We need a planar delta pick-and-place robot for our packing cells. It works in one upright plane across a belt, lifting pouches and small goods from above. People do this by hand now, and it's dull, tiring work. The useful zone has to be 600 mm wide and 200 mm high, with goods up to 5 kg, and the goods must stay level all the way. Aim for 100 picks a minute on a short 300 mm stroke, repeating within 0.3 mm. The pouches are up to 230 mm long and 15 mm thick where we hold them, and sometimes it's just a fold of film. If the power or air fails, nothing may drop.

It bolts to our portal, which has two hanging uprights, each 30 mm wide and 40 mm deep, 340 mm between centres. Each has two 3/8 inch Whitworth threads 130 mm apart, and ends just below the lower one. There's a walkway behind, so nothing may stick out more than 230 mm behind the uprights' front faces. Keep the robot under 25 kg so that two people can hang it. The cell is dry, indoors and fenced, and has a cabinet with 230 V and 24 V, a safety relay, and 6 bar air on a 6 mm hose. Motor rating is 500 W in total.

We'd build about 40 a year. It's a middle-priced machine: it should last and be repairable, but it isn't a showpiece. We're a small machine shop with no budget for moulds or casting patterns, and one fitter builds each robot, so please don't rely on hand-matched parts.

## Design

**What the zone asks of the arms**

I put the zone 490 to 690 mm below the shoulders, measured to the wrist axes. The shoulders are 205 mm apart, the upper arms 305 mm long, the forearms 525 mm and the wrists 172 mm apart. In the lower corners the far arm must then span 759 mm from shoulder to wrist. A 450 mm forearm would reach only 305 + 450 = 755 mm, so it loses.

Over the whole zone each upper arm swings from 6.5° above level to 83° below. I allow 86° below on both sides, 30° above on the left and 10° above on the right.

The shoulder span comes from the portal. The uprights' inner edges lie 155 mm from the middle. Gearboxes 75 mm square reach out to 140 mm, which leaves 15 mm a side. A 240 mm span would put them at 157.5 mm, into the uprights. The 130 mm between the gearboxes takes the valve and sockets.

**Torque at the worst corner**

In an upper corner one forearm stands almost plumb and its arm carries nearly everything. The load, gripper, platform, links and rods come to about 9.5 kg at 305 mm, and the arm adds 1.6 N m: 9.5 × 9.81 × 0.305 + 1.6 = 30 N m.

Each shoulder gets a 250 W servo motor of 0.8 N m and a two-stage planetary gearbox of 50:1. That gives 0.8 × 50 × 0.95 = 38 N m continuously and 3000 / 50 = 60 rpm, or 360°/s. The drive limits the peak to the gearbox's 80 N m. Motor and gearbox in line are 200 mm long and fit the 230 mm behind the plate, so I need no belt or right-angle stage.

The arm overhangs the gearbox's output, so I order a preloaded angular contact pair rated for 80 N m of tilting. I estimate about 50 N m at peak, still to be tested.

**Forearms that resist twist**

Long jaws can be loaded at one end: 5 kg at 130 mm is 6.4 N m. A single forearm tube on one pin would leave that to one small joint. Two tubes 70 mm apart turn it into a pair of forces of about 6.4 / 0.07 = 91 N, more when the tubes lean. Their middle plane lies only 3.4 mm from the upper arm's, so a centred load hardly twists the arm.

The tubes are carbon fibre, 20 mm outside and 16 mm inside, at 87 g each. The same tube in aluminium would weigh 152 g. An aluminium block is bonded into each end, and a slit collar squeezes the tube onto it. Each block holds two sealed 12 × 21 × 5 bearings. One locates the block and the other floats, so the block's depth need not match the spacer exactly.

**Keeping the pouch level**

A small motor at the wrist would add moving mass and a flexing cable. I use two parallelograms on the right instead. A short rod runs from the base plate to a bell crank on the elbow pin, and a long rod from the crank to the platform. The left side needs none, since a second set would fight the first.

The crank's arms are 65 mm long and 90° apart. Over the zone the long rod keeps a lever of at least 48 mm and the short one about 32 mm. In the upper right corner the load hangs 100 mm from the right wrist. With 7.5 kg that is 7.4 N m, or 7.4 / 0.061 = 121 N in the long rod.

Both rods pull in front of the middle of the crank's bearing, by about 12 and 23 mm. A single-row bearing would tilt, so it is a double-row angular contact one. The rods have right-hand and left-hand threads, so the fitter levels the platform by turning them.

**Holding a pouch or a fold of film**

Suction cups leak on wrinkled film, so I choose two jaws 260 mm long. They open 19 mm, and the pistons have 1 mm of stroke left when the pads meet, which pinches bare film at full force.

Two cylinders of 20 mm bore pull on 10 mm rods: 2 × 236 mm² × 0.6 MPa = 283 N, about 240 N after friction. Lifting 5 kg at 1 g takes 98 N of friction. At a coefficient of 0.3 over two faces that needs 163 N, and one cylinder gives only 141 N.

A grip at the jaws' ends puts 283 × 0.13 = 37 N m of yaw on the guides, plus about 6 N m of pitch. Two long carriages bear 36 N m each. The silicone pads hang 6 mm below the jaws, so only rubber meets the belt.

**When power or air fails**

The motors have spring-applied brakes. The gripper's valve is bistable and stays where it is without current, and a check valve at the inlet traps the air. Trapped air is a danger to the fitter, so a hand valve shuts off the supply and vents the jaws, and an indicator shows pressure.

**Making forty a year without tooling**

Forty sets don't pay for patterns, so the metal pieces are laser-cut, milled or turned. How to cut the silicone pads' angle section without a mould or die has yet to be settled.

- The base plate is 12 mm mild steel S235. At about 6 kg it is heavy, but the mass limit allows it. Both gearbox seats are bored in one set-up, which sets the shoulder span without fitting.
- The upper arms and crank are aluminium 7075-T6. The blocks, platform and jaws are 6061-T6.
- The elbow and wrist pins are 42CrMo4, hardened and ground on the bearing seats. I estimate 30 N m on the right elbow pin at peak. Over the 299 mm³ of its 14.5 mm relief that is 100 MPa. The relief is also a notch, so its fatigue strength must be worked out before release.
- Pilots, dowels and milled grooves locate the pieces, so nothing is matched by hand.

**Leads and hoses**

The motor leads never flex. They run to sockets on a bracket behind the plate, so a motor comes off with its lead. Only two 4 mm air hoses flex. They are clipped behind the left arm and tied along the left rear tube, with free loops at shoulder, elbow and wrist.

**Assembly and service**

The plate goes onto the uprights first, then the valves, earth bolt, bracket and drives. The hubs' dowels are pressed in on the bench, so no pressing force passes through the gearbox bearings. Arms and crank follow. The rear links are hung, the platform is offered up with its finished gripper, and the front links and caps close the joints. Rods and hoses come last.

To set an encoder, the fitter raises the arm against an 8 mm pin in the plate. It then stands 30° below level.

**Check against the brief**

- Zone 600 × 200 mm: met. It needs 6.5° above to 83° below level, and the tighter side allows 10° and 86°.
- 5 kg: met for holding torque, 30 of 38 N m. Grip on real film is to be tested.
- Level goods: met by geometry. Play in the rods is to be tested, and counts most where the short rod's lever falls to 32 mm.
- 100 picks a minute: missed with 5 kg. The jaws take 0.17 s of each 0.6 s, leaving 0.215 s a stroke and about 38 m/s² at peak. At the middle of the zone's top the platform moves 0.47 m per radian. So 7.5 kg × 38 × 0.47 / 2 = 67 N m, and 13 N m of weight makes 80 before the arms' own inertia. With light goods, pace and motor heating are to be tested. Do you need this pace at 5 kg? It would take stronger gearboxes, a grip worked out anew (5 × 38 = 190 N sideways against about 240 N, before the moving jaw's own mass), and perhaps more than your 500 W.
- 0.3 mm repeatability: to be tested. Gearboxes of 3 arcmin could show about 0.6 mm of play low in the zone. Weight holds the teeth to one side over most of it, but hardly loads the far arm in the lower corners. So I order gearboxes of 1 arcmin, which makes 0.6 / 3 = 0.2 mm but costs more. Whether play in the rods and joints stays within the other 0.1 mm is to be tested.
- Pouches 230 mm long, 15 mm thick: met, with 260 and 19 mm. The pads also close fully on a fold of film.
- Nothing drops: missed if the air stays off, otherwise to be tested. Brakes, valve and check valve provide for it, but each brake must hold about 30 / 50 = 0.6 N m, and trapped air leaks over time. So springs must also press the jaws shut, with well over 5 × 9.81 / (2 × 0.3) = 82 N; they add at least 82 × 0.13 = 11 N m to the guides' 37 N m of yaw, which must be checked again, and work between vented jaws then needs a prop. The model below still lacks these springs and the shoulder stops, and can't be released without them.
- Portal threads: met, with four 10 mm holes on 340 × 130 mm.
- 230 mm behind the uprights' faces: met, 200 mm.
- 25 kg: met by estimate, roughly 20 kg.
- 500 W: met, two motors of 250 W.
- Cabinet and air: met, with 230 V motors, 24 V brakes and coils, and a 6 mm push-in inlet for 6 bar.
- Repairable: met, as motors, gearboxes and forearm links unscrew as units.
- Lasting: not shown. The life of gearboxes, bearings, guides and flexing hoses at full pace has to be calculated.
- Middle price: not costed.

One more hazard is open: the shoulders have no hard stops, so the controller alone limits their travel. The plate must get buffered stops just outside both ends of each arm's travel, and the right arm must be caught before 15° above level, as the short rod clears the crank's eye spacer only up to there; their strength against a driven arm at full speed has to be worked out.

design.py (build123d, millimetres) builds the pieces and their assembly, and ends with product, the parts list, where each made piece names the folder of its shop programs. Its other words: bodies: what moves as one, the first standing still; joins: how the copies of a body hold; joints: a tree, each at 0 in the pose drawn; stops: copies that meet at the end of a range; loops: pins that close a linkage; couples: gears, screws, belts and cables; cables: drawn only; order: each copy with the way it comes from, and how far; show: about six seconds of the product at work; stands: false if it is held, hung or bolted down; mounted: what a wall, door or bench holds; part_of: the larger machine; yearly: how many are made in a year; spec: the ratings, loads, sizes and flows of such a product; drives: what moves each axis; tools: tool points with their payload. Part 1 of 3:

FILE: design.py
"""Planar delta robot for picking from a belt: two servo shoulders, a levelling linkage and a long-jaw air gripper."""

import math

from build123d import *


# ---- Linkage and pose ----
SHOULDER_SPAN, WRIST_SPAN = 205, 172
UPPER_L, FORE_L = 305, 525
CRANK_L, CRANK_ANGLE = 65, 68  # both crank arms; the upper one stands at this angle, the inner one 90 further on
LEFT, RIGHT = SIDES = (-1, 1)
DROOP = {LEFT: 5.3, RIGHT: 4.3}
RAISE_LIMIT = {LEFT: 30, RIGHT: 10}  # above level; on the right the short rod clears the eye spacer up to 15
DROOP_LIMIT = 86

# ---- Shop standards ----
LEAD_IN = 0.4  # chamfer on seats, pilots and shaft ends
PILOT_PLAY = 0.05  # off the spigot's diameter
DOWEL_PRESS = 0.02  # undersize reamer in the piece that keeps the dowel
DOWEL_PLAY = 0.02  # oversize reamer in a piece that is slipped over its dowels by hand
DRILL_POINT = 140
PITCH = {3: 0.5, 4: 0.7, 5: 0.8, 6: 1, 8: 1.25}
TAP_DRILL = {3: 2.5, 4: 3.3, 5: 4.2, 6: 5, 8: 6.8}
CLEARANCE = {3: 3.4, 4: 4.5, 5: 5.5, 6: 6.6, 8: 9}
COUNTERBORE = {3: 6, 4: 8, 5: 9.5, 6: 11}
CAP_HEAD = {3: (5.5, 2.5), 4: (7, 3), 5: (8.5, 4), 6: (10, 5), 8: (13, 6)}  # ISO 4762: head, key
BUTTON_HEAD = {3: (5.7, 1.65, 2), 4: (7.6, 2.2, 2.5), 5: (9.5, 2.75, 3)}  # ISO 7380: head, height, key
SUNK_HEAD = {4: (8.96, 2.5)}  # ISO 10642: head, key
WASHER = {4: (4.3, 9, 0.8), 8: (8.4, 16, 1.6)}  # ISO 7089: bore, outside, thickness
SPRING_WASHER_D, SPRING_WASHER_T, SPRING_WASHER_W = 14.8, 2, 3  # DIN 127 B, M8

# ---- Base plate ----
PLATE_W, PLATE_H, PLATE_T = 380, 180, 12
PLATE_RISE = 10  # its middle over the shoulders
PLATE_R, PLATE_TOP_R = 20, 2
MOUNT_X, MOUNT_Z = 340, 130
MOUNT_HOLE = 10
UPRIGHT_W, UPRIGHT_DEPTH = 30, 40  # the back is bare where it lies on two uprights that hang from the portal, one behind each side's bolts
SPOT_D, SPOT_DEPTH = 19, 0.5  # bare spot faces: frame bolts, anchor post and earth bolt clamp steel, not the coat
EARTH_AT, EARTH_THREAD = (146, 45), 8  # the earth bolt is screwed through the plate from behind, and locked by a nut on its face
ZERO_HOLE, ZERO_REACH, ZERO_DROOP = 8, 75, 30  # an arm raised against a pin in this hole stands so far below level, and its encoder is set there
FRAME_BOLT, FRAME_BOLT_L, FRAME_BOLT_PITCH, FRAME_BOLT_AF, FRAME_BOLT_HEAD = 9.525, 31.75, 1.588, 15.24, 6.9  # BS 1083, 3/8 BSW x 1 1/4
PLATE_TAP = {3: 8, 4: 8.5, 5: 8.5, 6: 8}  # depth of the blind threads in its back
POST_D, POST_BORE, POST_PILOT, POST_PILOT_L, POST_SEAT = 18, 8.2, 12, 2, 2.5  # anchor of the short rod

# ---- Planetary gearbox, 50:1; output flange after ISO 9409-1-31.5-7-M5; inside ----
GEARBOX_W, GEARBOX_L, GEARBOX_R = 75, 72, 6
GEARBOX_CASE_L = 40
GEARBOX_BOLTS, GEARBOX_SINK = 62, 8.5
GEARBOX_PILOT, GEARBOX_PILOT_L = 60, 11
FLANGE_D, FLANGE_OUT, FLANGE_PCD, FLANGE_PILOT, FLANGE_TAP = 40, 14, 31.5, 20, 10
MODULE, RING_TEETH, SUN_TEETH = 0.5, 108, (12, 27)  # gears drawn at their working pitch circles
STAGE_Z = ((-38, -32), (-27, -16.5))
GEAR_PLAY, PLANET_PIN = 0.2, 8
OUTPUT_BEARING, OUTPUT_BEARING_Z = (40, 52, 7), (-11, -2)  # 7808 angular contact, 40 degrees, back to back on the case's shoulder
SNAP_RING, SNAP_RING_GAP = (39, 43.6, 1.5), 3  # flat snap ring SW 40: groove, outside, thickness; its thickness is picked to preload the pair
INPUT_BEARING, INPUT_BEARING_Z = (20, 32, 7), -50  # 6804
SEAL_W, SEAL_PRESS, LIP_PRESS = 5, 0.3, 1  # on the diameters
COUPLING_D, COUPLING_Z, COUPLING_SCREW_X, COUPLING_SEAT, KEY_HOLE = 31, (-68, -55), 11, 4.5, 8

# ---- AC servo motor, 60 frame, 250 W; inside ----
MOTOR_W, MOTOR_R = 60, 4
MOTOR_SHIELD_L, MOTOR_BODY_L, MOTOR_COVER_L = 18, 70, 40
MOTOR_FLANGE_T, MOTOR_PCD, MOTOR_PILOT, MOTOR_PILOT_L = 8, 70, 50, 3
MOTOR_SHAFT, MOTOR_SHAFT_L = 14, 30
MOTOR_RELIEF = 9  # corner grooves for the flange screws
STATOR_D, STATOR_BORE, STATOR_Z, STATOR_SLOTS, END_TURNS = 52, 28, (-60, -26), 12, 7
AIR_GAP, MAGNET_T, POLES = 0.5, 2.5, 10
FRONT_BEARING, FRONT_BEARING_Z = (15, 35, 11), -15  # 6202
REAR_BEARING, REAR_BEARING_Z = (10, 26, 8), -77  # 6000
BRAKE_D, BRAKE_Z, BRAKE_DISC_D, BRAKE_DISC_Z = 48, (-104, -79), 36, (-101, -98)
ENCODER_D, ENCODER_DISC_Z, ENCODER_BOARD_Z = 44, -112, -117
OUTLET_L, OUTLET_W, OUTLET_H = 38, 18, 10  # lead outlets under the motor
POWER_OUTLET_Z, ENCODER_OUTLET_Z = -76, -118
POWER_LEAD, ENCODER_LEAD, VALVE_LEAD = 7, 6, 5
BOOT_GROW, BOOT_SPIGOT, BOOT_L = 1, 12, 14  # strain relief, moulded on the lead and bonded in an outlet that much wider
BLANK_L, BLANK_RIM, BLANK_HEAD, BLANK_PRESS = 6, 1, 1.5, 0.4  # rubber plugs in the key hole and in the unused side of each outlet

# ---- Hub and upper arm ----
HUB_D, HUB_T, HUB_PILOT_L, HUB_SINK = 64, 10, 3, 5.5
HUB_PCD, HUB_SCREWS = 50, 8
HUB_DOWEL, HUB_DOWEL_L, HUB_DOWEL_VENT = 5, 12, 2  # one in each face, pressed to the floor of a vented hole
ARM_T, ARM_HUB_R, ARM_TIP_R, ARM_SINK = 12, 40, 25, 6
ARM_EYE, ARM_EYE_DEPTH = 6, 3  # small centre hole
ARM_RECESS = 4  # for the hub's pilot and the elbow pin's flange
ELBOW_PCD, ELBOW_SCREWS, ELBOW_FLANGE, ELBOW_RECESS = 35, 6, 44, 44.5
ELBOW_SPIGOT = 20  # through the arm, and the shoulder of the crank's bearing

# ---- Pins, bearings and forearm links ----
BEARING = PIN_D, BEARING_D, BEARING_W = 12, 21, 5  # 6801-2RS
JOURNAL_D, SEAT_D = PIN_D - 0.01, BEARING_D - 0.01  # g6 and M7
FLOAT_D, FLOAT = BEARING_D + 0.02, 0.3  # G7: a block's front bearing locates it, the back one floats clear of its shoulder
SEAT_SHOULDER = 19
PIN_SHOULDER, SPACER_BORE = 14.5, 12.1
SPACER_COLLAR, SPACER_COLLAR_W = 18.6, 6  # keeps a block's spacer in line for the pin
PIN_THREAD, PIN_TAP, PIN_SHORT = 4, 10, 0.5  # end threads; the pin stops short so that the cap clamps the rings
RELIEF_W, RELIEF_D = 1, 11.5  # grinding reliefs
WRIST_D, WRIST_L, WRIST_FLAT = 20, 44, 8
FOOT_SCREWS, FOOT_TAP, DOWEL_D, DOWEL_L, DOWEL_DEPTH = 20, 10, 4, 12, 7  # under wrist pins and lug
WRIST_DOWELS = 34  # two under each pin keep the wrist axes parallel
BLOCK_W, BLOCK_T, BLOCK_NECK, BLOCK_R, SEAT_DEPTH = 25, 24, 14, 1.5, 5.5
PLUG_D, PLUG_L, PLUG_BORE = 15.85, 30, 10  # bonded in the tube
TUBE_D, TUBE_BORE, TUBE_SPAN = 20, 16, 70
COLLAR_D, COLLAR_W, COLLAR_BORE, COLLAR_SLIT = 34, 14, 20.04, 1.5
COLLAR_SCREW_X, COLLAR_SEAT = 13.3, 5.5
COLLAR_FLAT = 13  # on its back, where it passes the crank's hub
CAP_D, CAP_T, CAP_HUB_L = 18, 3.5, 1

# ---- Levelling linkage ----
CRANK_T, CRANK_HUB_R, CRANK_EYE_R, CRANK_BAY_R = 8, 21, 14, 55
CRANK_BEARING = CRANK_PIN_D, CRANK_BEARING_D, CRANK_BEARING_W = 15, 35, 15.9  # 3202-2RS, double-row angular contact, as the rods pull in front of it
CRANK_JOURNAL_D, CRANK_SEAT, CRANK_RELIEF_D = CRANK_PIN_D - 0.01, CRANK_BEARING_D - 0.01, 14.5  # g6 and M7
CRANK_LIP, CRANK_LIP_BORE = 1.5, 23  # in front of the bearing, in a hub that stands proud of the web
CRANK_GAP, CRANK_SPACER_L = 1, 4
ELBOW_SPACER_D, ELBOW_SPACER_BORE = 18, 15.1
EYE_BOSS, CRANK_EYE_L = 16, 12  # pads under the rod ends; each ball lies on a hardened washer or spacer, and its bolt takes 25 N m
EYE_SPACER_D, EYE_SPACER_L, EYE_SPACER_FLANGE_T = 12, 13, 1.5  # sets the long rod in front of the short one
ROD_D, ROD_BORE = 12.7, 6.6  # seamless tube 1/2 x 0.12 inch
ROD_START, ROD_TAP = 26, 20
TOMMY_D, TOMMY_AT = 4, 30  # cross hole for a bar that holds the rod while its nuts are locked
EYE_D, EYE_W, BALL_D, BALL_W, EYE_BORE, STUD_L, STUD_THREAD = 24, 9, 15.88, 12, 8, 42, 25  # rod end M8, ISO 12240-4 series K
EYE_NECK = 16.5  # where the head's flanks run into the stud
NUT_AF, NUT_T = 13, 4  # ISO 4035 M8
LUG_W, LUG_R, LUG_T, LUG_BOSS_L = 34, 13, 12, 16

# ---- Platform and gripper: x and y from the platform's middle, z from the wrist axes; depths along y ----
PLATFORM_L, PLATFORM_W, PLATFORM_T, PLATFORM_R = 188, WRIST_L, 8, 3
GROOVE, GROOVE_PLAY = 1, 0.1  # locating grooves
WINDOW_PLATE_L, WINDOW_PLATE_H, WINDOW_PLATE_T, WINDOW_PLATE_Y = 90, 47, 8, 16
WINDOW_L, WINDOW_H, WINDOW_R, WINDOW_X = 22, 28, 3.5, 19
TOOL_SCREW_X, TOOL_TAP = 37.5, 10.5
DECK_X, DECK_W, DECK_T, DECK_SINK = (-45, 48), 120, 10, 4.5
RAIL_Y, RAIL_X, RAIL_L = 45, 13.5, 68
RAIL_W, RAIL_H, RAIL_PITCH, RAIL_HOLES, RAIL_SINK = 12, 8, 25, 3, 4.5  # miniature rail, size 12
CARRIAGE_L, CARRIAGE_W, CARRIAGE_H, CARRIAGE_GAP, CARRIAGE_BLOCK = 45.4, 27, 13, 3, 32.4  # the long type, for goods gripped at the jaws' ends
CARRIAGE_HOLES, CARRIAGE_TAP = (20, 20), 3.5
SCREW_PAIR, SCREW_PAIR_Y = 20, 43  # jaw and end stop screws, astride each rail
STOP_T, STOP_TAB, STOP_TAB_W, STOP_TAP, STOP_GAP = 4, 5, 24, 7.5, 1
JAW_L, JAW_T, JAW_BOTTOM, JAW_R = 260, 12, -121, 1
FIXED_JAW_X, MOVING_JAW_X = -34, -6  # their left faces
JAW_GAP, JAW_TAP = 1, 9  # room under the deck; thread depth
NOTCH_W, NOTCH_Z, NOTCH_R = 38, -93, 3.5  # round the carriages
BAR_W, BAR_T, BAR_SINK, BAR_SCREW_PITCH, BAR_SCREW_COUNT = 19, 8, 5, 14, 4  # screws
WING_L, WING_W, WING_R = 14, 30, 3.5  # the bar's ends reach through the notches, under the whole carriage
PAD_T, PAD_H, PAD_FOOT, PAD_SCREW_Y, PAD_TAP = 7, 28, 2, 124, 7
PAD_LIP, PAD_LIP_W = 6, 6  # hangs below the jaw and its screws, so that only rubber meets the belt
BUSH_D, BUSH_L, BUSH_FLANGE, BUSH_FLANGE_T = 5, 1.6, 9, 0.8  # the pad screws clamp these, and the pad is squeezed by a fifth
CYLINDER_Y, CYLINDER_Z = 85, -93
CYLINDER_W, CYLINDER_L, CYLINDER_R, CYLINDER_BOLTS, CYLINDER_SINK = 36, 40, 4, 22, 2
CYLINDER_BORE, STROKE, PISTON_L, CYLINDER_BACK = 20, 20, 8, 4
CYLINDER_PILOT, CYLINDER_PORTS, SENSOR_GROOVE = 13, (6, 33), (2.5, 3.5, 8)
PISTON_ROD, ROD_STANDOUT, JAW_OPEN = 10, 4.5, 2
OVERRUN = 1  # stroke left when the pads meet, so that they pinch a bare film with full force

# ---- Air ----
HOSE_D, HOSE_BORE, HOSE_INSERT = 4, 2.5, 15
FITTING_D, FITTING_L, RELEASE_L = 10, 14.5, 2.2
TEE_REACH, TEE_Y, TEE_TILTS = 18.5, 16, (20, -15)  # the inner tee looks down, so that its hose passes under the outer one's tube
G_EIGHTH, G_EIGHTH_PITCH, G_EIGHTH_L, G_EIGHTH_AF = 9.728, 0.907, 6, 13  # ISO 228 G1/8
VALVE_Z, VALVE_L, VALVE_H, VALVE_T = -20, 60, 27, 18
VALVE_OUTLETS, VALVE_EXHAUSTS, VALVE_HOLES = 19, 32, (16, 9)
VALVE_COIL, COIL_PLUG_X, COIL_PLUG_W, COIL_PLUG_TOP, COIL_GLAND_L = 22, 46, 11, 26, 6
THROTTLE_D, THROTTLE_H, THROTTLE_PORT, THROTTLE_REACH, THROTTLE_KNOB = 14.5, 32, 12, 24, 9  # one on each outlet, its knob downward
THROTTLE_SWIVELS = 90, 45  # from the back toward the left
SUPPLY_HOSE, SUPPLY_BORE, SUPPLY_INSERT, SUPPLY_BEND, CHECK_L = 6, 4, 17, 24, 26  # supply hose and check valve
INLET_D, INLET_H, INLET_REACH = 12.8, 14, 21  # push-in elbows
VENT_AT, VENT_L, VENT_HOLES = (72, -62), 50, ((18, -9), (-18, 9))  # hand valve, just above the plate's lower edge
VENT_PLUG, VENT_PLUG_L, VENT_STEM, VENT_BORE, VENT_TURN = 14, 12, 6, 5, 90
LEVER_L, LEVER_W, LEVER_H, LEVER_HUB, LEVER_GAP = 36, 8, 12, 12, 0.2  # turned down to vent, it hangs below the plate
LEVER_STOP, LEVER_STOP_AT = 3, 9  # a pin at each end of its turn
INDICATOR_X, INDICATOR_AF, INDICATOR_H = -13, 8, 14  # on the hand valve's outlet side
CLIP_BORE, CLIP_W, CLIP_T, CLIP_BEND, CLIP_GAP, CLIP_HOLE, CLIP_REACH, CLIP_END = 8, 10, 1.2, 1, 0.2, 4.4, 12, 17  # nylon P-clip
CLIP_AT, ARM_CLIP_AT, ARM_CLIP_TAP = (-95, -68), 200, 8  # under the left gearbox and behind the left arm
TIE_STATIONS, TIE_W, TIE_T = (60, 215, 370), 3.6, 1.2

# ---- Socket bracket and earth terminal behind the plate ----
BRACKET_W, BRACKET_REACH, BRACKET_DROP, BRACKET_T, BRACKET_BEND, BRACKET_R = 124, 90, 30, 2, 2, 5
BRACKET_Z, BRACKET_SCREWS = 62, (106, 20)
POWER_SOCKET, SIGNAL_SOCKET, SOCKET_PLAY = 20, 16, 0.3  # panel threads of M17 and M12 sockets
SOCKET_FLAT = 1  # on the thread and in the panel's hole, against turning
SOCKET_TAIL, SOCKET_CUPS = 30, 14  # end of the gland and solder cups, below the panel's top
SOCKET_FLANGE_T, SOCKET_THREAD_L, SOCKET_NUT_T = 3, 6, 3
GLAND_L, GLAND_LIP, GLAND_WALL, GLAND_THREAD_L = 9, 2, 3.5, 5
GLAND_SEAL_L, GLAND_SEAL_WALL, GLAND_SQUEEZE = 8, 2, 1.2
POWER_SOCKETS, ENCODER_SOCKETS, VALVE_SOCKETS = [[(side * x, y) for side in SIDES] for x, y in ((36, 38), (16, 70), (COIL_PLUG_X, 70))]
SIGNAL_SOCKETS = ENCODER_SOCKETS + VALVE_SOCKETS
RING_HOLE, RING_D, RING_T, RING_NECK = 8.4, 15, 1, 13.7  # crimp ring terminal M8
RING_BARREL, RING_BARREL_L, RING_SLEEVE, RING_SLEEVE_L = 5.6, 6.2, 6.7, 13.5

# ---- Depths that follow; the plate's face is y = 0 ----
FLANGE_Y = PLATE_T - FLANGE_OUT
ARM_Y = FLANGE_Y - HUB_T  # the arms' backs
CRANK_Y = ARM_Y - ARM_T - CRANK_GAP
CRANK_HUB_L = CRANK_LIP + CRANK_BEARING_W
BLOCK_SPACER_L = BLOCK_T - 2 * SEAT_DEPTH
STACK = BLOCK_SPACER_L + 2 * BEARING_W  # over a block's two inner rings
FRONT_Y = CRANK_Y - CRANK_BEARING_W - CRANK_SPACER_L - STACK / 2
REAR_Y = FRONT_Y + TUBE_SPAN
MID_Y = FRONT_Y + TUBE_SPAN / 2
POST_L = SPOT_DEPTH + CRANK_EYE_L - CRANK_Y
EYE_WASHER_T = WASHER[EYE_BORE][2]
SHORT_ROD_Y, LONG_ROD_Y = (CRANK_Y - CRANK_EYE_L - under - BALL_W / 2 for under in (EYE_WASHER_T, EYE_SPACER_L))
LUG_Y = LONG_ROD_Y + BALL_W / 2 + EYE_WASHER_T + LUG_BOSS_L + LUG_T - MID_Y  # the lug's back, from the platform's middle
ELBOW_JOURNALS = ARM_Y - REAR_Y + STACK / 2, ARM_T + CRANK_GAP  # where they start, from the arm's back
ELBOW_STEP = ELBOW_JOURNALS[1] + CRANK_BEARING_W - PIN_SHORT  # from the crank's journal down to the front block's
ELBOW_ENDS = ELBOW_JOURNALS[0] - STACK + PIN_SHORT, ELBOW_STEP + CRANK_SPACER_L + STACK
WRIST_JOURNAL = (TUBE_SPAN - STACK) / 2
WRIST_END = WRIST_JOURNAL + STACK - PIN_SHORT
TUBE_L = FORE_L - 2 * BLOCK_NECK
MOTOR_L = MOTOR_SHIELD_L + MOTOR_BODY_L + MOTOR_COVER_L

# ---- Heights that follow ----
LAND_Z = PLATE_T - SPOT_DEPTH  # the spot faces on the plate's front, from its back
PLATFORM_Z = -WRIST_FLAT - PLATFORM_T  # its underside
DECK_TOP = PLATFORM_Z - WINDOW_PLATE_H + 2 * GROOVE
DECK_Z = DECK_TOP - DECK_T
BAR_X, BAR_TOP = MOVING_JAW_X + JAW_T, DECK_Z + GROOVE - CARRIAGE_H
FIXED_JAW_TOP, MOVING_JAW_TOP = DECK_Z + GROOVE, DECK_Z - JAW_GAP
PISTON_OUT = JAW_OPEN + OVERRUN
PISTON_TIP = CYLINDER_L + ROD_STANDOUT + PISTON_OUT
JAW_TRAVEL = STROKE - PISTON_OUT
CARRIAGE_X = DECK_X[1] - STOP_GAP - JAW_TRAVEL - CARRIAGE_L / 2
PAD_SCREW_SEAT = BUSH_L + BUSH_FLANGE_T
CLIP_LEGS = 2 * CLIP_T + CLIP_GAP
SLEEVE_L = MOVING_JAW_X - FIXED_JAW_X + CYLINDER_L - PISTON_TIP
STAGE_RATIO = [1 + RING_TEETH / sun for sun in SUN_TEETH]
PLANET_D = [MODULE * (RING_TEETH - sun) / 2 for sun in SUN_TEETH]
ORBIT = [MODULE * (RING_TEETH + sun) / 4 for sun in SUN_TEETH]
SNAP_RING_Z = OUTPUT_BEARING_Z[1] + OUTPUT_BEARING[2]


def polar(radius, angle):
    return radius * math.cos(math.radians(angle)), radius * math.sin(math.radians(angle))


def circle_of(diameter, count, start=0):
    return [polar(diameter / 2, start + 360 * k / count) for k in range(count)]


def corners(width, height, x=0, y=0):
    return [(x + i * width / 2, y + j * height / 2) for i in SIDES for j in SIDES]


# ---- Hole patterns ----
UPPER_PIN, INNER_PIN = polar(CRANK_L, CRANK_ANGLE), polar(CRANK_L, CRANK_ANGLE + 90)
SHOULDERS = [(side * SHOULDER_SPAN / 2, 0) for side in SIDES]
ANCHOR = SHOULDER_SPAN / 2 + UPPER_PIN[0], UPPER_PIN[1]
MOUNT_HOLES = corners(MOUNT_X, MOUNT_Z, y=PLATE_RISE)
ARM_LEAN = math.degrees(math.acos((ARM_HUB_R - ARM_TIP_R) / UPPER_L))  # from an arm's middle line to the normal of its flank
ZERO_PIN = polar(ZERO_REACH, ARM_LEAN - ZERO_DROOP - math.degrees(math.acos((ARM_HUB_R + ZERO_HOLE / 2) / ZERO_REACH)))
ZERO_HOLES = [(side * (SHOULDER_SPAN / 2 + ZERO_PIN[0]), ZERO_PIN[1]) for side in SIDES]
PLATE_THREADS = {
    6: [spot for x, _ in SHOULDERS for spot in corners(GEARBOX_BOLTS, GEARBOX_BOLTS, x)],
    5: [(side * BRACKET_SCREWS[0] / 2, BRACKET_Z - BRACKET_SCREWS[1]) for side in SIDES],
    4: [(CLIP_AT[0], CLIP_AT[1] + CLIP_REACH)],
    3: [(side * VALVE_HOLES[0] / 2, VALVE_Z + VALVE_HOLES[1]) for side in SIDES] + [(VENT_AT[0] + x, VENT_AT[1] - y) for x, y in VENT_HOLES],
}
MOTOR_HOLES = circle_of(MOTOR_PCD, 4, 45)
FLANGE_DOWEL, *FLANGE_HOLES = circle_of(FLANGE_PCD, HUB_SCREWS, 180 / HUB_SCREWS)
HUB_HOLES = circle_of(HUB_PCD, HUB_SCREWS)
ARM_DOWEL = polar(HUB_PCD / 2, 180 / HUB_SCREWS)
ELBOW_HOLES = circle_of(ELBOW_PCD, ELBOW_SCREWS, 180 / ELBOW_SCREWS)
ARM_CLIP_HOLE = ARM_CLIP_AT, CLIP_REACH
CRANK_EYES = [(CRANK_L, 0), (0, CRANK_L)]
LUG_H = INNER_PIN[1] + WRIST_FLAT
LUG_FOOT = WRIST_SPAN / 2 + INNER_PIN[0], LUG_Y - LUG_T / 2
PLATFORM_DOWELS = corners(WRIST_SPAN, WRIST_DOWELS) + [LUG_FOOT]
FOOT_HOLES = corners(WRIST_SPAN, FOOT_SCREWS) + [(LUG_FOOT[0] + side * FOOT_SCREWS / 2, LUG_FOOT[1]) for side in SIDES]
TOOL_XS = (-TOOL_SCREW_X, 0, TOOL_SCREW_X)
TOOL_HOLES = [(x, side * WINDOW_PLATE_Y) for side in SIDES for x in TOOL_XS]
PAIR_YS = [side * SCREW_PAIR_Y + k * SCREW_PAIR / 2 for side in SIDES for k in SIDES]
JAW_HOLES = [(FIXED_JAW_X + JAW_T / 2, y) for y in PAIR_YS]
RAIL_SCREWS = [(RAIL_X + (k - (RAIL_HOLES - 1) / 2) * RAIL_PITCH, side * RAIL_Y) for side in SIDES for k in range(RAIL_HOLES)]
BAR_HOLES = [spot for side in SIDES for spot in corners(*CARRIAGE_HOLES, CARRIAGE_X, side * RAIL_Y)]
BAR_SCREWS = [((k - (BAR_SCREW_COUNT - 1) / 2) * BAR_SCREW_PITCH, BAR_TOP - BAR_T / 2) for k in range(BAR_SCREW_COUNT)]
BAR_DOWELS = [(side * BAR_SCREW_PITCH, BAR_TOP - BAR_T / 2) for side in SIDES]
CYLINDER_AXES = [(side * CYLINDER_Y, CYLINDER_Z) for side in SIDES]
CYLINDER_HOLES = [spot for axis in CYLINDER_AXES for spot in corners(CYLINDER_BOLTS, CYLINDER_BOLTS, *axis)]
PAD_YS = (-PAD_SCREW_Y, 0, PAD_SCREW_Y)
STOP_HOLES = [(y, DECK_Z + DECK_T / 2) for y in PAIR_YS]

CUT = Mode.SUBTRACT
UNDER = Rot(180, 0, 0)


# ---- Features ----
def section(*points):
    """Half the section of a turned piece, from (diameter, z) corners."""
    with BuildSketch(Plane.XZ) as half:
        Polygon(*[(d / 2, z) for d, z in points], align=None)
    return half.sketch


def round_bar(d, z0, z1, mode=Mode.ADD):
    with Locations((0, 0, (z0 + z1) / 2)):
        Cylinder(d / 2, abs(z1 - z0), mode=mode)


def cut_turned(*points):
    with BuildPart(mode=Mode.PRIVATE) as cutter:
        revolve(section(*points), axis=Axis.Z)
    add(cutter.part, mode=CUT)


def point_of(d):
    return d / 2 / math.tan(math.radians(DRILL_POINT / 2))


def drill_depth(thread, depth):
    return depth + 1.6 * PITCH[thread]


def drilled(d, depth):
    cut_turned((0, 0), (d, 0), (d, -depth), (0, -depth - point_of(d)))


def tapped(thread, depth):
    """A blind thread, with the tap drill running on below it."""
    core, floor = TAP_DRILL[thread], drill_depth(thread, depth)
    cut_turned((0, 0), (thread, 0), (thread, -depth), (core, -depth), (core, -floor), (0, -floor - point_of(core)))


def seat(d, depth):
    """A flat-bottomed or through bore with a lead-in."""
    cut_turned((0, 0), (d + 2 * LEAD_IN, 0), (d, -LEAD_IN), (d, -depth), (0, -depth))


def dowel_hole(d, depth):
    drilled(d, depth)
    seat(d, 2 * LEAD_IN)


def counterbored(thread, sink, depth):
    round_bar(COUNTERBORE[thread], -sink, 0, CUT)
    round_bar(CLEARANCE[thread], -depth, 0, CUT)


def on_top(spots, z):
    return Locations(*[Pos(x, y, z) for x, y in spots])


def from_below(spots, z):
    return Locations(*[Pos(x, y, z) * UNDER for x, y in spots])


def on_edge(origins, normal):
    return Locations(*[Location(Plane(origin, z_dir=normal)) for origin in origins])


def hexagon(across_flats, z0, z1, mode=Mode.ADD):
    with BuildSketch(Plane.XY.offset(z0), mode=Mode.PRIVATE) as flats:
        RegularPolygon(across_flats / 2, 6, major_radius=False)
    extrude(flats.sketch, amount=z1 - z0, mode=mode)


def sleeve_profile(*steps, edge=LEAD_IN / 2):
    """The outside of a sleeve, from the (diameter, z) at which each step ends."""
    starts = [0] + [z for _, z in steps]
    (first, _), *middle, (last, length) = [corner for (d, z), start in zip(steps, starts) for corner in ((d, start), (d, z))]
    return [(first - 2 * edge, 0), (first, edge), *middle, (last, length - edge), (last - 2 * edge, length)]


def sleeve_section(profile, bore):
    edge, length = profile[1][1], profile[-1][1]
    return section((bore + 2 * edge, 0), *profile, (bore + 2 * edge, length), (bore, length - edge), (bore, edge))


# ---- Base, hubs and upper arms ----
def base_plate_outline():
    with BuildSketch() as outline:
        with Locations((0, PLATE_RISE)):
            Rectangle(PLATE_W, PLATE_H)
        fillet(outline.vertices().group_by(Axis.Y)[-1], PLATE_TOP_R)
        fillet(outline.vertices().group_by(Axis.Y)[0], PLATE_R)
    return outline.sketch


def make_base_plate():
    with BuildPart() as plate:
        extrude(base_plate_outline(), amount=PLATE_T)
        with on_top(MOUNT_HOLES, PLATE_T):
            Hole(MOUNT_HOLE / 2)
        with from_below(SHOULDERS, 0):
            seat(GEARBOX_PILOT, PLATE_T)
        with on_top(ZERO_HOLES, PLATE_T):
            seat(ZERO_HOLE, PLATE_T)
        for thread, spots in PLATE_THREADS.items():
            with from_below(spots, 0):
                tapped(thread, PLATE_TAP[thread])
        with on_top([*MOUNT_HOLES, ANCHOR, EARTH_AT], PLATE_T):
            round_bar(SPOT_D, -SPOT_DEPTH, 0, CUT)
        with on_top([ANCHOR], LAND_Z):
            seat(POST_PILOT, POST_SEAT)
            Hole(EYE_BORE / 2)
        with from_below([EARTH_AT], 0):
            round_bar(SPOT_D, -SPOT_DEPTH, 0, CUT)
            Hole(EARTH_THREAD / 2)
    return plate.part


def arm_hub_profile():
    pilot, c = FLANGE_PILOT - PILOT_PLAY, LEAD_IN
    back = [(pilot - 2 * c, -HUB_PILOT_L), (pilot, c - HUB_PILOT_L), (pilot, 0), (HUB_D - 2 * c, 0), (HUB_D, c)]
    return back + [(d, HUB_T - z) for d, z in reversed(back)]


def make_arm_hub():
    with BuildPart() as hub:
        revolve(section((0, -HUB_PILOT_L), *arm_hub_profile(), (0, HUB_T + HUB_PILOT_L)), axis=Axis.Z)
        with on_top(FLANGE_HOLES, HUB_T):
            counterbored(5, HUB_SINK, HUB_T)
        with on_top(HUB_HOLES, HUB_T):
            Hole(6 / 2)
        with Locations(Pos(*FLANGE_DOWEL) * UNDER, Pos(*ARM_DOWEL, HUB_T)):
            seat(HUB_DOWEL - DOWEL_PRESS, DOWEL_DEPTH)
            Hole(HUB_DOWEL_VENT / 2)
    return hub.part


def upper_arm_outline():
    hub, tip = Vector(polar(ARM_HUB_R, ARM_LEAN)), Vector(polar(ARM_TIP_R, ARM_LEAN)) + (UPPER_L, 0)
    with BuildSketch() as outline:
        with BuildLine():
            ThreePointArc(hub, (-ARM_HUB_R, 0), (hub.X, -hub.Y))
            Line((hub.X, -hub.Y), (tip.X, -tip.Y))
            ThreePointArc((tip.X, -tip.Y), (UPPER_L + ARM_TIP_R, 0), tip)
            Line(tip, hub)
        make_face()
    return outline.sketch


def make_upper_arm():
    elbow_holes = [(UPPER_L + x, y) for x, y in ELBOW_HOLES]
    with BuildPart() as arm:
        extrude(upper_arm_outline(), amount=ARM_T, dir=(0, 0, 1))
        chamfer(arm.edges().filter_by(Plane.XY), LEAD_IN)
        with on_top(HUB_HOLES, ARM_T):
            counterbored(6, ARM_SINK, ARM_T)
        with on_top([(0, 0)], ARM_T):
            drilled(ARM_EYE, ARM_EYE_DEPTH)
        with on_top(elbow_holes, ARM_T):
            CounterSinkHole(CLEARANCE[4] / 2, SUNK_HEAD[4][0] / 2, counter_sink_angle=90)
        with from_below([(0, 0)], 0):
            seat(FLANGE_PILOT, ARM_RECESS)
        with from_below([ARM_DOWEL], 0):
            dowel_hole(HUB_DOWEL + DOWEL_PLAY, DOWEL_DEPTH)
        with from_below([(UPPER_L, 0)], 0):
            seat(ELBOW_RECESS, ARM_RECESS)
        with from_below([(UPPER_L, 0)], ARM_RECESS):
            seat(ELBOW_SPIGOT, ARM_T)
        with from_below([ARM_CLIP_HOLE], 0):
            tapped(4, ARM_CLIP_TAP)
    return arm.part


# ---- Pins and forearm links ----
def journal(shoulder, end, d=JOURNAL_D, neck=RELIEF_D):
    """Corners of a bearing journal, from its end to its shoulder."""
    way = math.copysign(1, end - shoulder)
    relief = shoulder + way * RELIEF_W
    return [(d - 2 * LEAD_IN, end), (d, end - way * LEAD_IN), (d, relief), (neck, relief), (neck, shoulder)]


def elbow_pin_profile():
    (rear, front), spigot, c = ELBOW_JOURNALS, ELBOW_SPIGOT - PILOT_PLAY, LEAD_IN
    middle = [(PIN_SHOULDER, rear), (PIN_SHOULDER, 0), (ELBOW_FLANGE - 2 * c, 0), (ELBOW_FLANGE, c), (ELBOW_FLANGE, ARM_RECESS - c), (ELBOW_FLANGE - 2 * c, ARM_RECESS), (spigot, ARM_RECESS), (spigot, front - c), (spigot - c, front)]
    return journal(rear, ELBOW_ENDS[0]) + middle + journal(front, ELBOW_STEP, CRANK_JOURNAL_D, CRANK_RELIEF_D)[::-1] + journal(ELBOW_STEP, ELBOW_ENDS[1])[::-1]


def make_elbow_pin():
    with BuildPart() as pin:
        revolve(section((0, ELBOW_ENDS[0]), *elbow_pin_profile(), (0, ELBOW_ENDS[1])), axis=Axis.Z)
        with Locations(Pos(Z=ELBOW_ENDS[0]) * UNDER, Pos(Z=ELBOW_ENDS[1])):
            tapped(PIN_THREAD, PIN_TAP)
        with on_top(ELBOW_HOLES, ARM_RECESS):
            Hole(4 / 2)
    return pin.part


def wrist_pin_profile():
    half = journal(WRIST_JOURNAL, WRIST_END) + [(PIN_SHOULDER, WRIST_JOURNAL), (PIN_SHOULDER, WRIST_L / 2), (WRIST_D - 2 * LEAD_IN, WRIST_L / 2), (WRIST_D, WRIST_L / 2 - LEAD_IN)]
    return [(across, -z) for across, z in half] + half[::-1]


def make_wrist_pin():
    with BuildPart() as pin:
        revolve(section((0, -WRIST_END), *wrist_pin_profile(), (0, WRIST_END)), axis=Axis.Z)
        with Locations(Pos(Z=-WRIST_END) * UNDER, Pos(Z=WRIST_END)):
            tapped(PIN_THREAD, PIN_TAP)
        with Locations((0, -WRIST_FLAT, 0)):
            Box(WRIST_D, WRIST_D, WRIST_L, align=(Align.CENTER, Align.MAX, Align.CENTER), mode=CUT)
        with on_edge([(0, -WRIST_FLAT, side * FOOT_SCREWS / 2) for side in SIDES], (0, -1, 0)):
            tapped(5, FOOT_TAP)
        with on_edge([(0, -WRIST_FLAT, side * WRIST_DOWELS / 2) for side in SIDES], (0, -1, 0)):
            dowel_hole(DOWEL_D + DOWEL_PLAY, DOWEL_DEPTH)
    return pin.part


def block_outline():
    with BuildSketch(Plane.YZ.offset(-BLOCK_W / 2)) as outline:
        RectangleRounded(BLOCK_W, BLOCK_T, BLOCK_R)
    return outline.sketch


def make_bearing_block():
    with BuildPart() as block:
        extrude(block_outline(), amount=BLOCK_W / 2 + BLOCK_NECK)
        with on_edge([(BLOCK_NECK, 0, 0)], (1, 0, 0)):
            round_bar(PLUG_D, 0, PLUG_L)
        chamfer(block.faces().sort_by(Axis.X)[-1].edges(), 2 * LEAD_IN)
        with on_edge([(BLOCK_NECK + PLUG_L, 0, 0)], (1, 0, 0)):
            drilled(PLUG_BORE, PLUG_L - PLUG_BORE / 2)
        with Locations(Pos(Z=BLOCK_T / 2)):
            seat(SEAT_D, SEAT_DEPTH)
        with Locations(Pos(Z=-BLOCK_T / 2) * UNDER):
            seat(FLOAT_D, SEAT_DEPTH + FLOAT)
        Hole(SEAT_SHOULDER / 2)
    return block.part


def make_collar():
    with BuildPart() as collar:
        revolve(sleeve_section(sleeve_profile((COLLAR_D, COLLAR_W), edge=LEAD_IN), COLLAR_BORE), axis=Axis.Z)
        with Locations((0, -COLLAR_FLAT, 0)):
            Box(COLLAR_D, COLLAR_D, COLLAR_W, align=(Align.CENTER, Align.MAX, Align.MIN), mode=CUT)
        Box(COLLAR_D, COLLAR_SLIT, COLLAR_W, align=(Align.MIN, Align.CENTER, Align.MIN), mode=CUT)
        with on_edge([(COLLAR_SCREW_X, 0, COLLAR_W / 2)], (0, 1, 0)):
            round_bar(COUNTERBORE[4], COLLAR_SEAT, COLLAR_D / 2, CUT)
            round_bar(CLEARANCE[4], 0, COLLAR_SEAT, CUT)
            round_bar(4, -COLLAR_D / 2, 0, CUT)
    return collar.part


def make_sleeve(profile, bore):
    with BuildPart() as sleeve:
        revolve(sleeve_section(profile, bore), axis=Axis.Z)
    return sleeve.part


def block_spacer_profile():
    end = (BLOCK_SPACER_L - SPACER_COLLAR_W) / 2
    return sleeve_profile((PIN_SHOULDER, end), (SPACER_COLLAR, end + SPACER_COLLAR_W), (PIN_SHOULDER, BLOCK_SPACER_L))


def make_block_spacer():
    return make_sleeve(block_spacer_profile(), SPACER_BORE)


def crank_spacer_profile():
    """The wide face lies on the crank's bearing, the narrow one on the block's."""
    return sleeve_profile((ELBOW_SPIGOT, CRANK_SPACER_L - CAP_HUB_L), (PIN_SHOULDER, CRANK_SPACER_L))


def make_crank_spacer():
    return make_sleeve(crank_spacer_profile(), SPACER_BORE)


def elbow_spacer_profile():
    return sleeve_profile((ELBOW_SPACER_D, CRANK_BEARING_W))


def make_elbow_spacer():
    """Takes the place of the crank's bearing on the left elbow."""
    return make_sleeve(elbow_spacer_profile(), ELBOW_SPACER_BORE)


def end_cap_profile():
    return [(PIN_SHOULDER, 0), (PIN_SHOULDER, CAP_HUB_L), (CAP_D, CAP_HUB_L), (CAP_D, CAP_T - LEAD_IN), (CAP_D - 2 * LEAD_IN, CAP_T)]


def make_end_cap():
    with BuildPart() as cap:
        revolve(section((CLEARANCE[PIN_THREAD], 0), *end_cap_profile(), (CLEARANCE[PIN_THREAD], CAP_T)), axis=Axis.Z)
    return cap.part


# ---- Levelling linkage ----
def bell_crank_outline():
    lean = -math.degrees(math.acos((CRANK_HUB_R - CRANK_EYE_R) / CRANK_L))
    eye, half = Vector(CRANK_EYES[0]), CRANK_L / math.sqrt(2)
    bay = Vector(polar(half + math.sqrt((CRANK_BAY_R + CRANK_EYE_R) ** 2 - half**2), 45))
    root, tip, neck = Vector(polar(CRANK_HUB_R, lean)), eye + polar(CRANK_EYE_R, lean), eye + (bay - eye).normalized() * CRANK_EYE_R
    with BuildSketch() as outline:
        with BuildLine():
            ThreePointArc((root.Y, root.X), polar(CRANK_HUB_R, 225), root)
            ThreePointArc(neck, bay - polar(CRANK_BAY_R, 45), (neck.Y, neck.X))
            arm = [Line(root, tip), ThreePointArc(tip, eye + (CRANK_EYE_R, 0), neck)]
            mirror(arm, about=Plane((0, 0, 0), z_dir=(1, -1, 0)))
        make_face()
    return outline.sketch


def make_bell_crank():
    with BuildPart() as crank:
        extrude(bell_crank_outline(), amount=CRANK_T, dir=(0, 0, 1))
        round_bar(2 * CRANK_HUB_R, CRANK_T, CRANK_HUB_L)
        with on_top(CRANK_EYES, 0):
            round_bar(EYE_BOSS, CRANK_T, CRANK_EYE_L)
            Hole(EYE_BORE / 2)
        with Locations(UNDER):
            seat(CRANK_SEAT, CRANK_BEARING_W)
        Hole(CRANK_LIP_BORE / 2)
    return crank.part


def eye_spacer_profile():
    return sleeve_profile((EYE_BOSS, EYE_SPACER_FLANGE_T), (EYE_SPACER_D, EYE_SPACER_L))


def make_eye_spacer():
    return make_sleeve(eye_spacer_profile(), POST_BORE)


def make_tie_rod(between_eyes):
    """Tapped right-hand at its foot and left-hand at its top, so that turning it sets its length."""
    length = between_eyes - 2 * ROD_START
    with BuildPart() as rod:
        round_bar(ROD_D, 0, length)
        chamfer(rod.edges().filter_by(GeomType.CIRCLE), LEAD_IN)
        round_bar(ROD_BORE, 0, length, CUT)
        with Locations(UNDER, Pos(Z=length)):
            tapped(EYE_BORE, ROD_TAP)
        with on_edge([(ROD_D / 2, 0, TOMMY_AT)], (1, 0, 0)):
            Hole(TOMMY_D / 2)
    return rod.part


def make_short_rod():
    return make_tie_rod(UPPER_L)


def make_long_rod():
    return make_tie_rod(FORE_L)


def anchor_post_profile():
    pilot, c = POST_PILOT - PILOT_PLAY, LEAD_IN
    return [(pilot - 2 * c, -POST_PILOT_L), (pilot, c - POST_PILOT_L), (pilot, 0), (POST_D - 2 * c, 0), (POST_D, c), (POST_D, POST_L - (POST_D - EYE_BOSS) / 2), (EYE_BOSS, POST_L)]


def make_anchor_post():
    with BuildPart() as post:
        revolve(section((0, -POST_PILOT_L), *anchor_post_profile(), (0, POST_L)), axis=Axis.Z)
        Hole(POST_BORE / 2)
    return post.part


def tapered_eye(radius, width, drop):
    """A round head whose flanks run down to a foot of that width."""
    foot = Vector(width / 2, -drop)
    top = Vector(polar(radius, math.degrees(math.atan2(foot.Y, foot.X) + math.acos(radius / foot.length))))
    with BuildSketch() as outline:
        with BuildLine():
            Polyline((-top.X, top.Y), (-foot.X, foot.Y), foot, top)
            ThreePointArc(top, (0, radius), (-top.X, top.Y))
        make_face()
    return outline.sketch


def rod_lug_outline():
    return tapered_eye(LUG_R, LUG_W, LUG_H)


def make_rod_lug():
    with BuildPart() as lug:
        extrude(rod_lug_outline(), amount=LUG_T, dir=(0, 0, 1))
        round_bar(EYE_BOSS, LUG_T, LUG_T + LUG_BOSS_L)
        Hole(EYE_BORE / 2)
        with on_edge([(side * FOOT_SCREWS / 2, -LUG_H, LUG_T / 2) for side in SIDES], (0, -1, 0)):
            tapped(5, FOOT_TAP)
        with on_edge([(0, -LUG_H, LUG_T / 2)], (0, -1, 0)):
            dowel_hole(DOWEL_D, DOWEL_DEPTH)
    return lug.part


# ---- Platform and gripper ----
def platform_outline():
    with BuildSketch() as outline:
        RectangleRounded(PLATFORM_L, PLATFORM_W, PLATFORM_R)
    return outline.sketch


def platform_grooves():
    with BuildSketch(Plane.XY.offset(PLATFORM_Z)) as grooves:
        with GridLocations(1, 2 * WINDOW_PLATE_Y, 1, 2):
            SlotCenterToCenter(WINDOW_PLATE_L, WINDOW_PLATE_T + GROOVE_PLAY)
    return grooves.sketch


def make_platform():
    with BuildPart() as platform:
        with BuildSketch(Plane.XY.offset(PLATFORM_Z)):
            add(platform_outline())
        extrude(amount=PLATFORM_T)
        extrude(platform_grooves(), amount=GROOVE, mode=CUT)
        with on_top(TOOL_HOLES, -WRIST_FLAT):
            Hole(CLEARANCE[4] / 2)
        with on_top(FOOT_HOLES, -WRIST_FLAT):
            Hole(CLEARANCE[5] / 2)
        with on_top(PLATFORM_DOWELS, -WRIST_FLAT):
            seat(DOWEL_D - DOWEL_PRESS, PLATFORM_T)
    return platform.part


def window_outlines():
    with BuildSketch() as windows:
        with GridLocations(2 * WINDOW_X, 1, 2, 1):
            RectangleRounded(WINDOW_L, WINDOW_H, WINDOW_R)
    return windows.sketch


def window_plate_outline():
    with BuildSketch() as outline:
        Rectangle(WINDOW_PLATE_L, WINDOW_PLATE_H)
    return outline.sketch


def make_window_plate():
    with BuildPart() as plate:
        extrude(window_plate_outline(), amount=WINDOW_PLATE_T / 2, both=True)
        extrude(window_outlines(), amount=WINDOW_PLATE_T, both=True, mode=CUT)
        for side in SIDES:
            with on_edge([(x, side * WINDOW_PLATE_H / 2, 0) for x in TOOL_XS], (0, side, 0)):
                tapped(4, TOOL_TAP)
    return plate.part


def deck_outline():
    with BuildSketch(Plane.XY.offset(DECK_Z)) as outline:
        with Locations((DECK_X[0], 0)):
            Rectangle(DECK_X[1] - DECK_X[0], DECK_W, align=(Align.MIN, Align.CENTER))
    return outline.sketch


def make_deck():
    (left, right), step = DECK_X, FIXED_JAW_X + JAW_T
    from_left = (Align.MIN, Align.CENTER, Align.MIN)
    with BuildPart() as deck:
        extrude(deck_outline(), amount=DECK_T)
        with Locations((left, 0, DECK_Z)):
            Box(step - left, DECK_W, GROOVE, align=from_left, mode=CUT)  # the fixed jaw lies against this step
        with on_top([(left, side * RAIL_Y) for side in SIDES], DECK_Z):
            Box(right - left, RAIL_W + GROOVE_PLAY, GROOVE, align=from_left, mode=CUT)
        with on_top([(left, side * WINDOW_PLATE_Y) for side in SIDES], DECK_TOP - GROOVE):
            Box(right - left, WINDOW_PLATE_T + GROOVE_PLAY, GROOVE, align=from_left, mode=CUT)
        with on_top(JAW_HOLES, DECK_TOP):
            counterbored(4, DECK_SINK, DECK_T)
        with from_below(TOOL_HOLES, DECK_Z):
            counterbored(4, DECK_SINK + GROOVE, DECK_T)
        with on_top(RAIL_SCREWS, DECK_TOP):
            Hole(3 / 2)
        with on_edge([(right, y, z) for y, z in STOP_HOLES], (1, 0, 0)):
            tapped(3, STOP_TAP)
    return deck.part


def end_stop_outline():
    with BuildSketch() as outline:
        with Locations((0, DECK_TOP)):
            Rectangle(DECK_W, DECK_T, align=(Align.CENTER, Align.MAX))
        with Locations(*[(side * RAIL_Y, DECK_Z) for side in SIDES]):
            Rectangle(STOP_TAB_W, STOP_TAB, align=(Align.CENTER, Align.MAX))
        fillet(outline.vertices(), JAW_R)
    return outline.sketch


def make_end_stop():
    with BuildPart() as stop:
        extrude(end_stop_outline(), amount=STOP_T, dir=(0, 0, 1))
        with on_top(STOP_HOLES, STOP_T):
            Hole(CLEARANCE[3] / 2)
    return stop.part


def jaw_notches():
    with BuildSketch() as notches:
        with Locations(*[(side * RAIL_Y, MOVING_JAW_TOP) for side in SIDES]):
            RectangleRounded(NOTCH_W, 2 * (MOVING_JAW_TOP - NOTCH_Z), NOTCH_R)
    return notches.sketch


def jaw_outline(top, notched=False):
    with BuildSketch() as outline:
        with Locations((0, JAW_BOTTOM)):
            RectangleRounded(JAW_L, top - JAW_BOTTOM, JAW_R, align=(Align.CENTER, Align.MIN))
        if notched:
            add(jaw_notches(), mode=CUT)
    return outline.sketch


def make_fixed_jaw():
    with BuildPart() as jaw:
        extrude(jaw_outline(FIXED_JAW_TOP), amount=JAW_T, dir=(0, 0, 1))
        with from_below(CYLINDER_AXES, 0):
            seat(CYLINDER_PILOT, JAW_T)
        with on_top(CYLINDER_HOLES, JAW_T):
            Hole(4 / 2)
        with on_edge([(y, FIXED_JAW_TOP, JAW_T / 2) for y in PAIR_YS], (0, 1, 0)):
            tapped(4, JAW_TAP)
        with on_edge([(y, JAW_BOTTOM, JAW_T / 2) for y in PAD_YS], (0, -1, 0)):
            tapped(3, PAD_TAP)
    return jaw.part

def make_moving_jaw():
    with BuildPart() as jaw:
        extrude(jaw_outline(MOVING_JAW_TOP, notched=True), amount=JAW_T, dir=(0, 0, 1))
        with on_top(CYLINDER_AXES, JAW_T):
            Hole(CLEARANCE[5] / 2)
        with on_top(BAR_SCREWS, JAW_T):
            Hole(4 / 2)
        with on_top(BAR_DOWELS, JAW_T):
            dowel_hole(DOWEL_D - DOWEL_PRESS, DOWEL_DEPTH)
        with on_edge([(y, JAW_BOTTOM, JAW_T / 2) for y in PAD_YS], (0, -1, 0)):
            tapped(3, PAD_TAP)
    return jaw.part


def carriage_bar_outline():
    with BuildSketch(Plane.XY.offset(BAR_TOP)) as outline:
        with Locations((BAR_X, 0)):
            Rectangle(BAR_W, 2 * RAIL_Y + WING_W, align=(Align.MIN, Align.CENTER))
        with Locations(*[(BAR_X, side * RAIL_Y) for side in SIDES]):
            Rectangle(WING_L, WING_W, align=(Align.MAX, Align.CENTER))
        fillet(outline.vertices().sort_by_distance((BAR_X, 0, BAR_TOP))[:2], WING_R)
    return outline.sketch


def make_carriage_bar():
    with BuildPart() as bar:
        extrude(carriage_bar_outline(), amount=-BAR_T)
        with from_below(BAR_HOLES, BAR_TOP - BAR_T):
            counterbored(3, BAR_SINK, BAR_T)
        with on_edge([(BAR_X, y, z) for y, z in BAR_SCREWS], (-1, 0, 0)):
            Hole(CLEARANCE[4] / 2)
        with on_edge([(BAR_X, y, z) for y, z in BAR_DOWELS], (-1, 0, 0)):
            dowel_hole(DOWEL_D, DOWEL_DEPTH)
    return bar.part


def rod_sleeve_profile():
    return sleeve_profile((PISTON_ROD, SLEEVE_L))


def make_rod_sleeve():
    return make_sleeve(rod_sleeve_profile(), CLEARANCE[5])


def jaw_pad_section():
    """An angle that covers the jaw's face and its underside, with a lip below; the origin is the jaw's lower inner edge."""
    top, tip = PAD_H - PAD_LIP, PAD_T - PAD_LIP_W
    return [(-JAW_T, -PAD_FOOT), (-tip, -PAD_FOOT), (tip, -PAD_LIP), (PAD_T, -PAD_LIP), (PAD_T, top), (0, top), (0, 0), (-JAW_T, 0)]


def make_jaw_pad():
    with BuildPart() as pad:
        with BuildSketch(Plane.XZ):
            Polygon(*jaw_pad_section(), align=None)
        extrude(amount=JAW_L / 2, both=True)
        with on_top([(-JAW_T / 2, y) for y in PAD_YS], 0):
            Hole(BUSH_D / 2)
    return pad.part


def pad_bush_profile():
    return [(BUSH_D, 0), (BUSH_D, BUSH_L), (BUSH_FLANGE, BUSH_L), (BUSH_FLANGE, PAD_SCREW_SEAT)]


def make_pad_bush():
    with BuildPart() as bush:
        revolve(section((CLEARANCE[3], 0), *pad_bush_profile(), (CLEARANCE[3], PAD_SCREW_SEAT)), axis=Axis.Z)
    return bush.part


def socket_holes():
    """Each has a flat toward the plate."""
    with BuildSketch() as holes:
        for thread, spots in ((POWER_SOCKET, POWER_SOCKETS), (SIGNAL_SOCKET, SIGNAL_SOCKETS)):
            radius = (thread + SOCKET_PLAY) / 2
            with Locations(*spots):
                Circle(radius)
            with Locations(*[(x, y - radius + SOCKET_FLAT) for x, y in spots]):
                Rectangle(thread, 2 * SOCKET_FLAT, align=(Align.CENTER, Align.MAX), mode=CUT)
    return holes.sketch


def make_socket_bracket():
    """The origin is the outer corner: the foot hangs down along the plate, the shelf runs along +y."""
    with BuildPart() as bracket:
        with BuildSketch(Plane.YZ) as angle:
            Polygon((0, 0), (0, -BRACKET_DROP), (BRACKET_T, -BRACKET_DROP), (BRACKET_T, -BRACKET_T), (BRACKET_REACH, -BRACKET_T), (BRACKET_REACH, 0), align=None)
            fillet(angle.vertices().sort_by_distance((BRACKET_T, -BRACKET_T, 0))[0], BRACKET_BEND)
            fillet(angle.vertices().sort_by_distance((0, 0, 0))[0], BRACKET_BEND + BRACKET_T)
        extrude(amount=BRACKET_W / 2, both=True)
        fillet(bracket.edges().filter_by(Axis.Z).group_by(Axis.Y)[-1] + bracket.edges().filter_by(Axis.Y).group_by(Axis.Z)[0], BRACKET_R)
        extrude(socket_holes(), amount=-BRACKET_T, mode=CUT)
        with on_edge([(side * BRACKET_SCREWS[0] / 2, 0, -BRACKET_SCREWS[1]) for side in SIDES], (0, -1, 0)):
            Hole(CLEARANCE[5] / 2)
    return bracket.part


# ---- Bought: standard parts ----
def shank(d, length):
    return [(d, 0), (d, 0.6 * PITCH[d] - length), (d - 1.2 * PITCH[d], -length), (0, -length)]


def make_cap_screw(d, length):
    head, key = CAP_HEAD[d]
    with BuildPart() as screw:
        revolve(section((0, d), (head - 0.2 * d, d), (head, 0.9 * d), (head, 0), *shank(d, length)), axis=Axis.Z)
        hexagon(key, 0.45 * d, d, CUT)
    return screw.part


def make_button_screw(d, length):
    head, height, key = BUTTON_HEAD[d]
    with BuildPart() as screw:
        revolve(section((0, height), (0.4 * head, height), (0.9 * head, 0.4 * height), (head, 0.15 * height), (head, 0), *shank(d, length)), axis=Axis.Z)
        hexagon(key, 0.3 * height, height, CUT)
    return screw.part


def make_sunk_screw(d, length):
    head, key = SUNK_HEAD[d]
    with BuildPart() as screw:
        revolve(section((0, 0), (head, 0), (d, (d - head) / 2), *shank(d, length)[1:]), axis=Axis.Z)
        hexagon(key, -0.44 * d, 0, CUT)
    return screw.part


def make_frame_bolt():
    flats, head = FRAME_BOLT_AF, FRAME_BOLT_HEAD
    with BuildPart() as bolt:
        hexagon(flats, 0, head)
        revolve(section((0, 0), (flats + 3, 0), (flats + 3, head - 1), (flats - 0.5, head), (0, head)), axis=Axis.Z, mode=Mode.INTERSECT)
        revolve(section((0, 0), (FRAME_BOLT, 0), (FRAME_BOLT, 1 - FRAME_BOLT_L), (FRAME_BOLT - 2, -FRAME_BOLT_L), (0, -FRAME_BOLT_L)), axis=Axis.Z)
    return bolt.part


def make_lock_nut():
    with BuildPart() as nut:
        hexagon(NUT_AF, 0, NUT_T)
        revolve(section((EYE_BORE, 0), (NUT_AF, 0), (NUT_AF + 2.5, 1), (NUT_AF + 2.5, NUT_T - 1), (NUT_AF, NUT_T), (EYE_BORE, NUT_T)), axis=Axis.Z, mode=Mode.INTERSECT)
    return nut.part


def make_washer(d):
    bore, outside, thickness = WASHER[d]
    with BuildPart() as washer:
        round_bar(outside, 0, thickness)
        Hole(bore / 2)
    return washer.part


def make_spring_washer():
    """Pressed flat."""
    with BuildPart() as washer:
        round_bar(SPRING_WASHER_D, 0, SPRING_WASHER_T)
        Hole(SPRING_WASHER_D / 2 - SPRING_WASHER_W)
        with Locations(Pos(SPRING_WASHER_D / 2, 0, SPRING_WASHER_T / 2) * Rot(X=30)):
            Box(SPRING_WASHER_D / 2, 0.12 * SPRING_WASHER_W + 0.1, 4 * SPRING_WASHER_T, mode=CUT)
    return washer.part


def make_blanking_plug(hole):
    with BuildPart() as plug:
        d = hole + BLANK_PRESS
        revolve(section((0, -BLANK_L), (d - 2, -BLANK_L), (d, 1.5 - BLANK_L), (d, 0), (hole + 2 * BLANK_RIM, 0), (hole + 2 * BLANK_RIM, BLANK_HEAD), (0, BLANK_HEAD)), axis=Axis.Z)
    return plug.part


def make_dowel(d, length):
    with BuildPart() as dowel:
        round_bar(d, 0, length)
        chamfer(dowel.edges().filter_by(GeomType.CIRCLE), d / 10)
    return dowel.part


def ring_split(bore, outside):
    return bore + 0.32 * (outside - bore)


def make_inner_ring(bore, outside, width):
    with BuildPart() as ring:
        round_bar(ring_split(bore, outside), 0, width)
        Hole(bore / 2)
    return ring.part


def make_outer_ring(bore, outside, width):
    """With its balls and seals."""
    inside, rim, sunk = ring_split(bore, outside) + 0.1, outside - 0.25 * (outside - bore), 0.3
    with BuildPart() as ring:
        revolve(section((rim, 0), (outside, 0), (outside, width), (rim, width), (rim, width - sunk), (inside, width - sunk), (inside, sunk), (rim, sunk)), axis=Axis.Z)
    return ring.part


def make_carbon_tube():
    with BuildPart() as tube:
        round_bar(TUBE_D, 0, TUBE_L)
        Hole(TUBE_BORE / 2)
    return tube.part


def make_rod_end_eye():
    root, pitch = -(BALL_D + EYE_D) / 4, PITCH[EYE_BORE]
    with BuildPart() as eye:
        extrude(Plane.XZ * tapered_eye(EYE_D / 2, EYE_W, EYE_NECK), amount=EYE_W / 2, both=True)
        fillet(eye.faces().filter_by(Plane.XZ).edges().filter_by_position(Axis.Z, 1 - EYE_NECK, EYE_D), 0.15 * EYE_W)
        revolve(section((0, root), (EYE_BORE, root), (EYE_BORE, pitch - STUD_L), (EYE_BORE - 1.4 * pitch, -STUD_L), (0, -STUD_L)), axis=Axis.Z)
        with on_edge([(0, side * EYE_W / 2, 0) for side in SIDES], (0, 1, 0)):
            Cylinder(0.35 * BALL_D + 0.15 * EYE_D, 0.1 * EYE_W, mode=CUT)  # the race lies a little below the faces
        Sphere(BALL_D / 2 + 0.03, mode=CUT)
    return eye.part


def make_rod_end_ball():
    with BuildPart() as ball:
        Sphere(BALL_D / 2)
        Box(BALL_D, BALL_W, BALL_D, mode=Mode.INTERSECT)
        Cylinder(EYE_BORE / 2, BALL_W, rotation=(90, 0, 0), mode=CUT)
    return ball.part


# ---- Bought: gearbox. z = 0 is its mounting face, the output is at +z ----
def gearbox_square(z0, z1):
    with BuildSketch(Plane.XY.offset(z0), mode=Mode.PRIVATE) as square:
        RectangleRounded(GEARBOX_W, GEARBOX_W, GEARBOX_R)
        with GridLocations(GEARBOX_BOLTS, GEARBOX_BOLTS, 2, 2):
            Circle(CLEARANCE[6] / 2, mode=CUT)
    extrude(square.sketch, amount=z1 - z0)
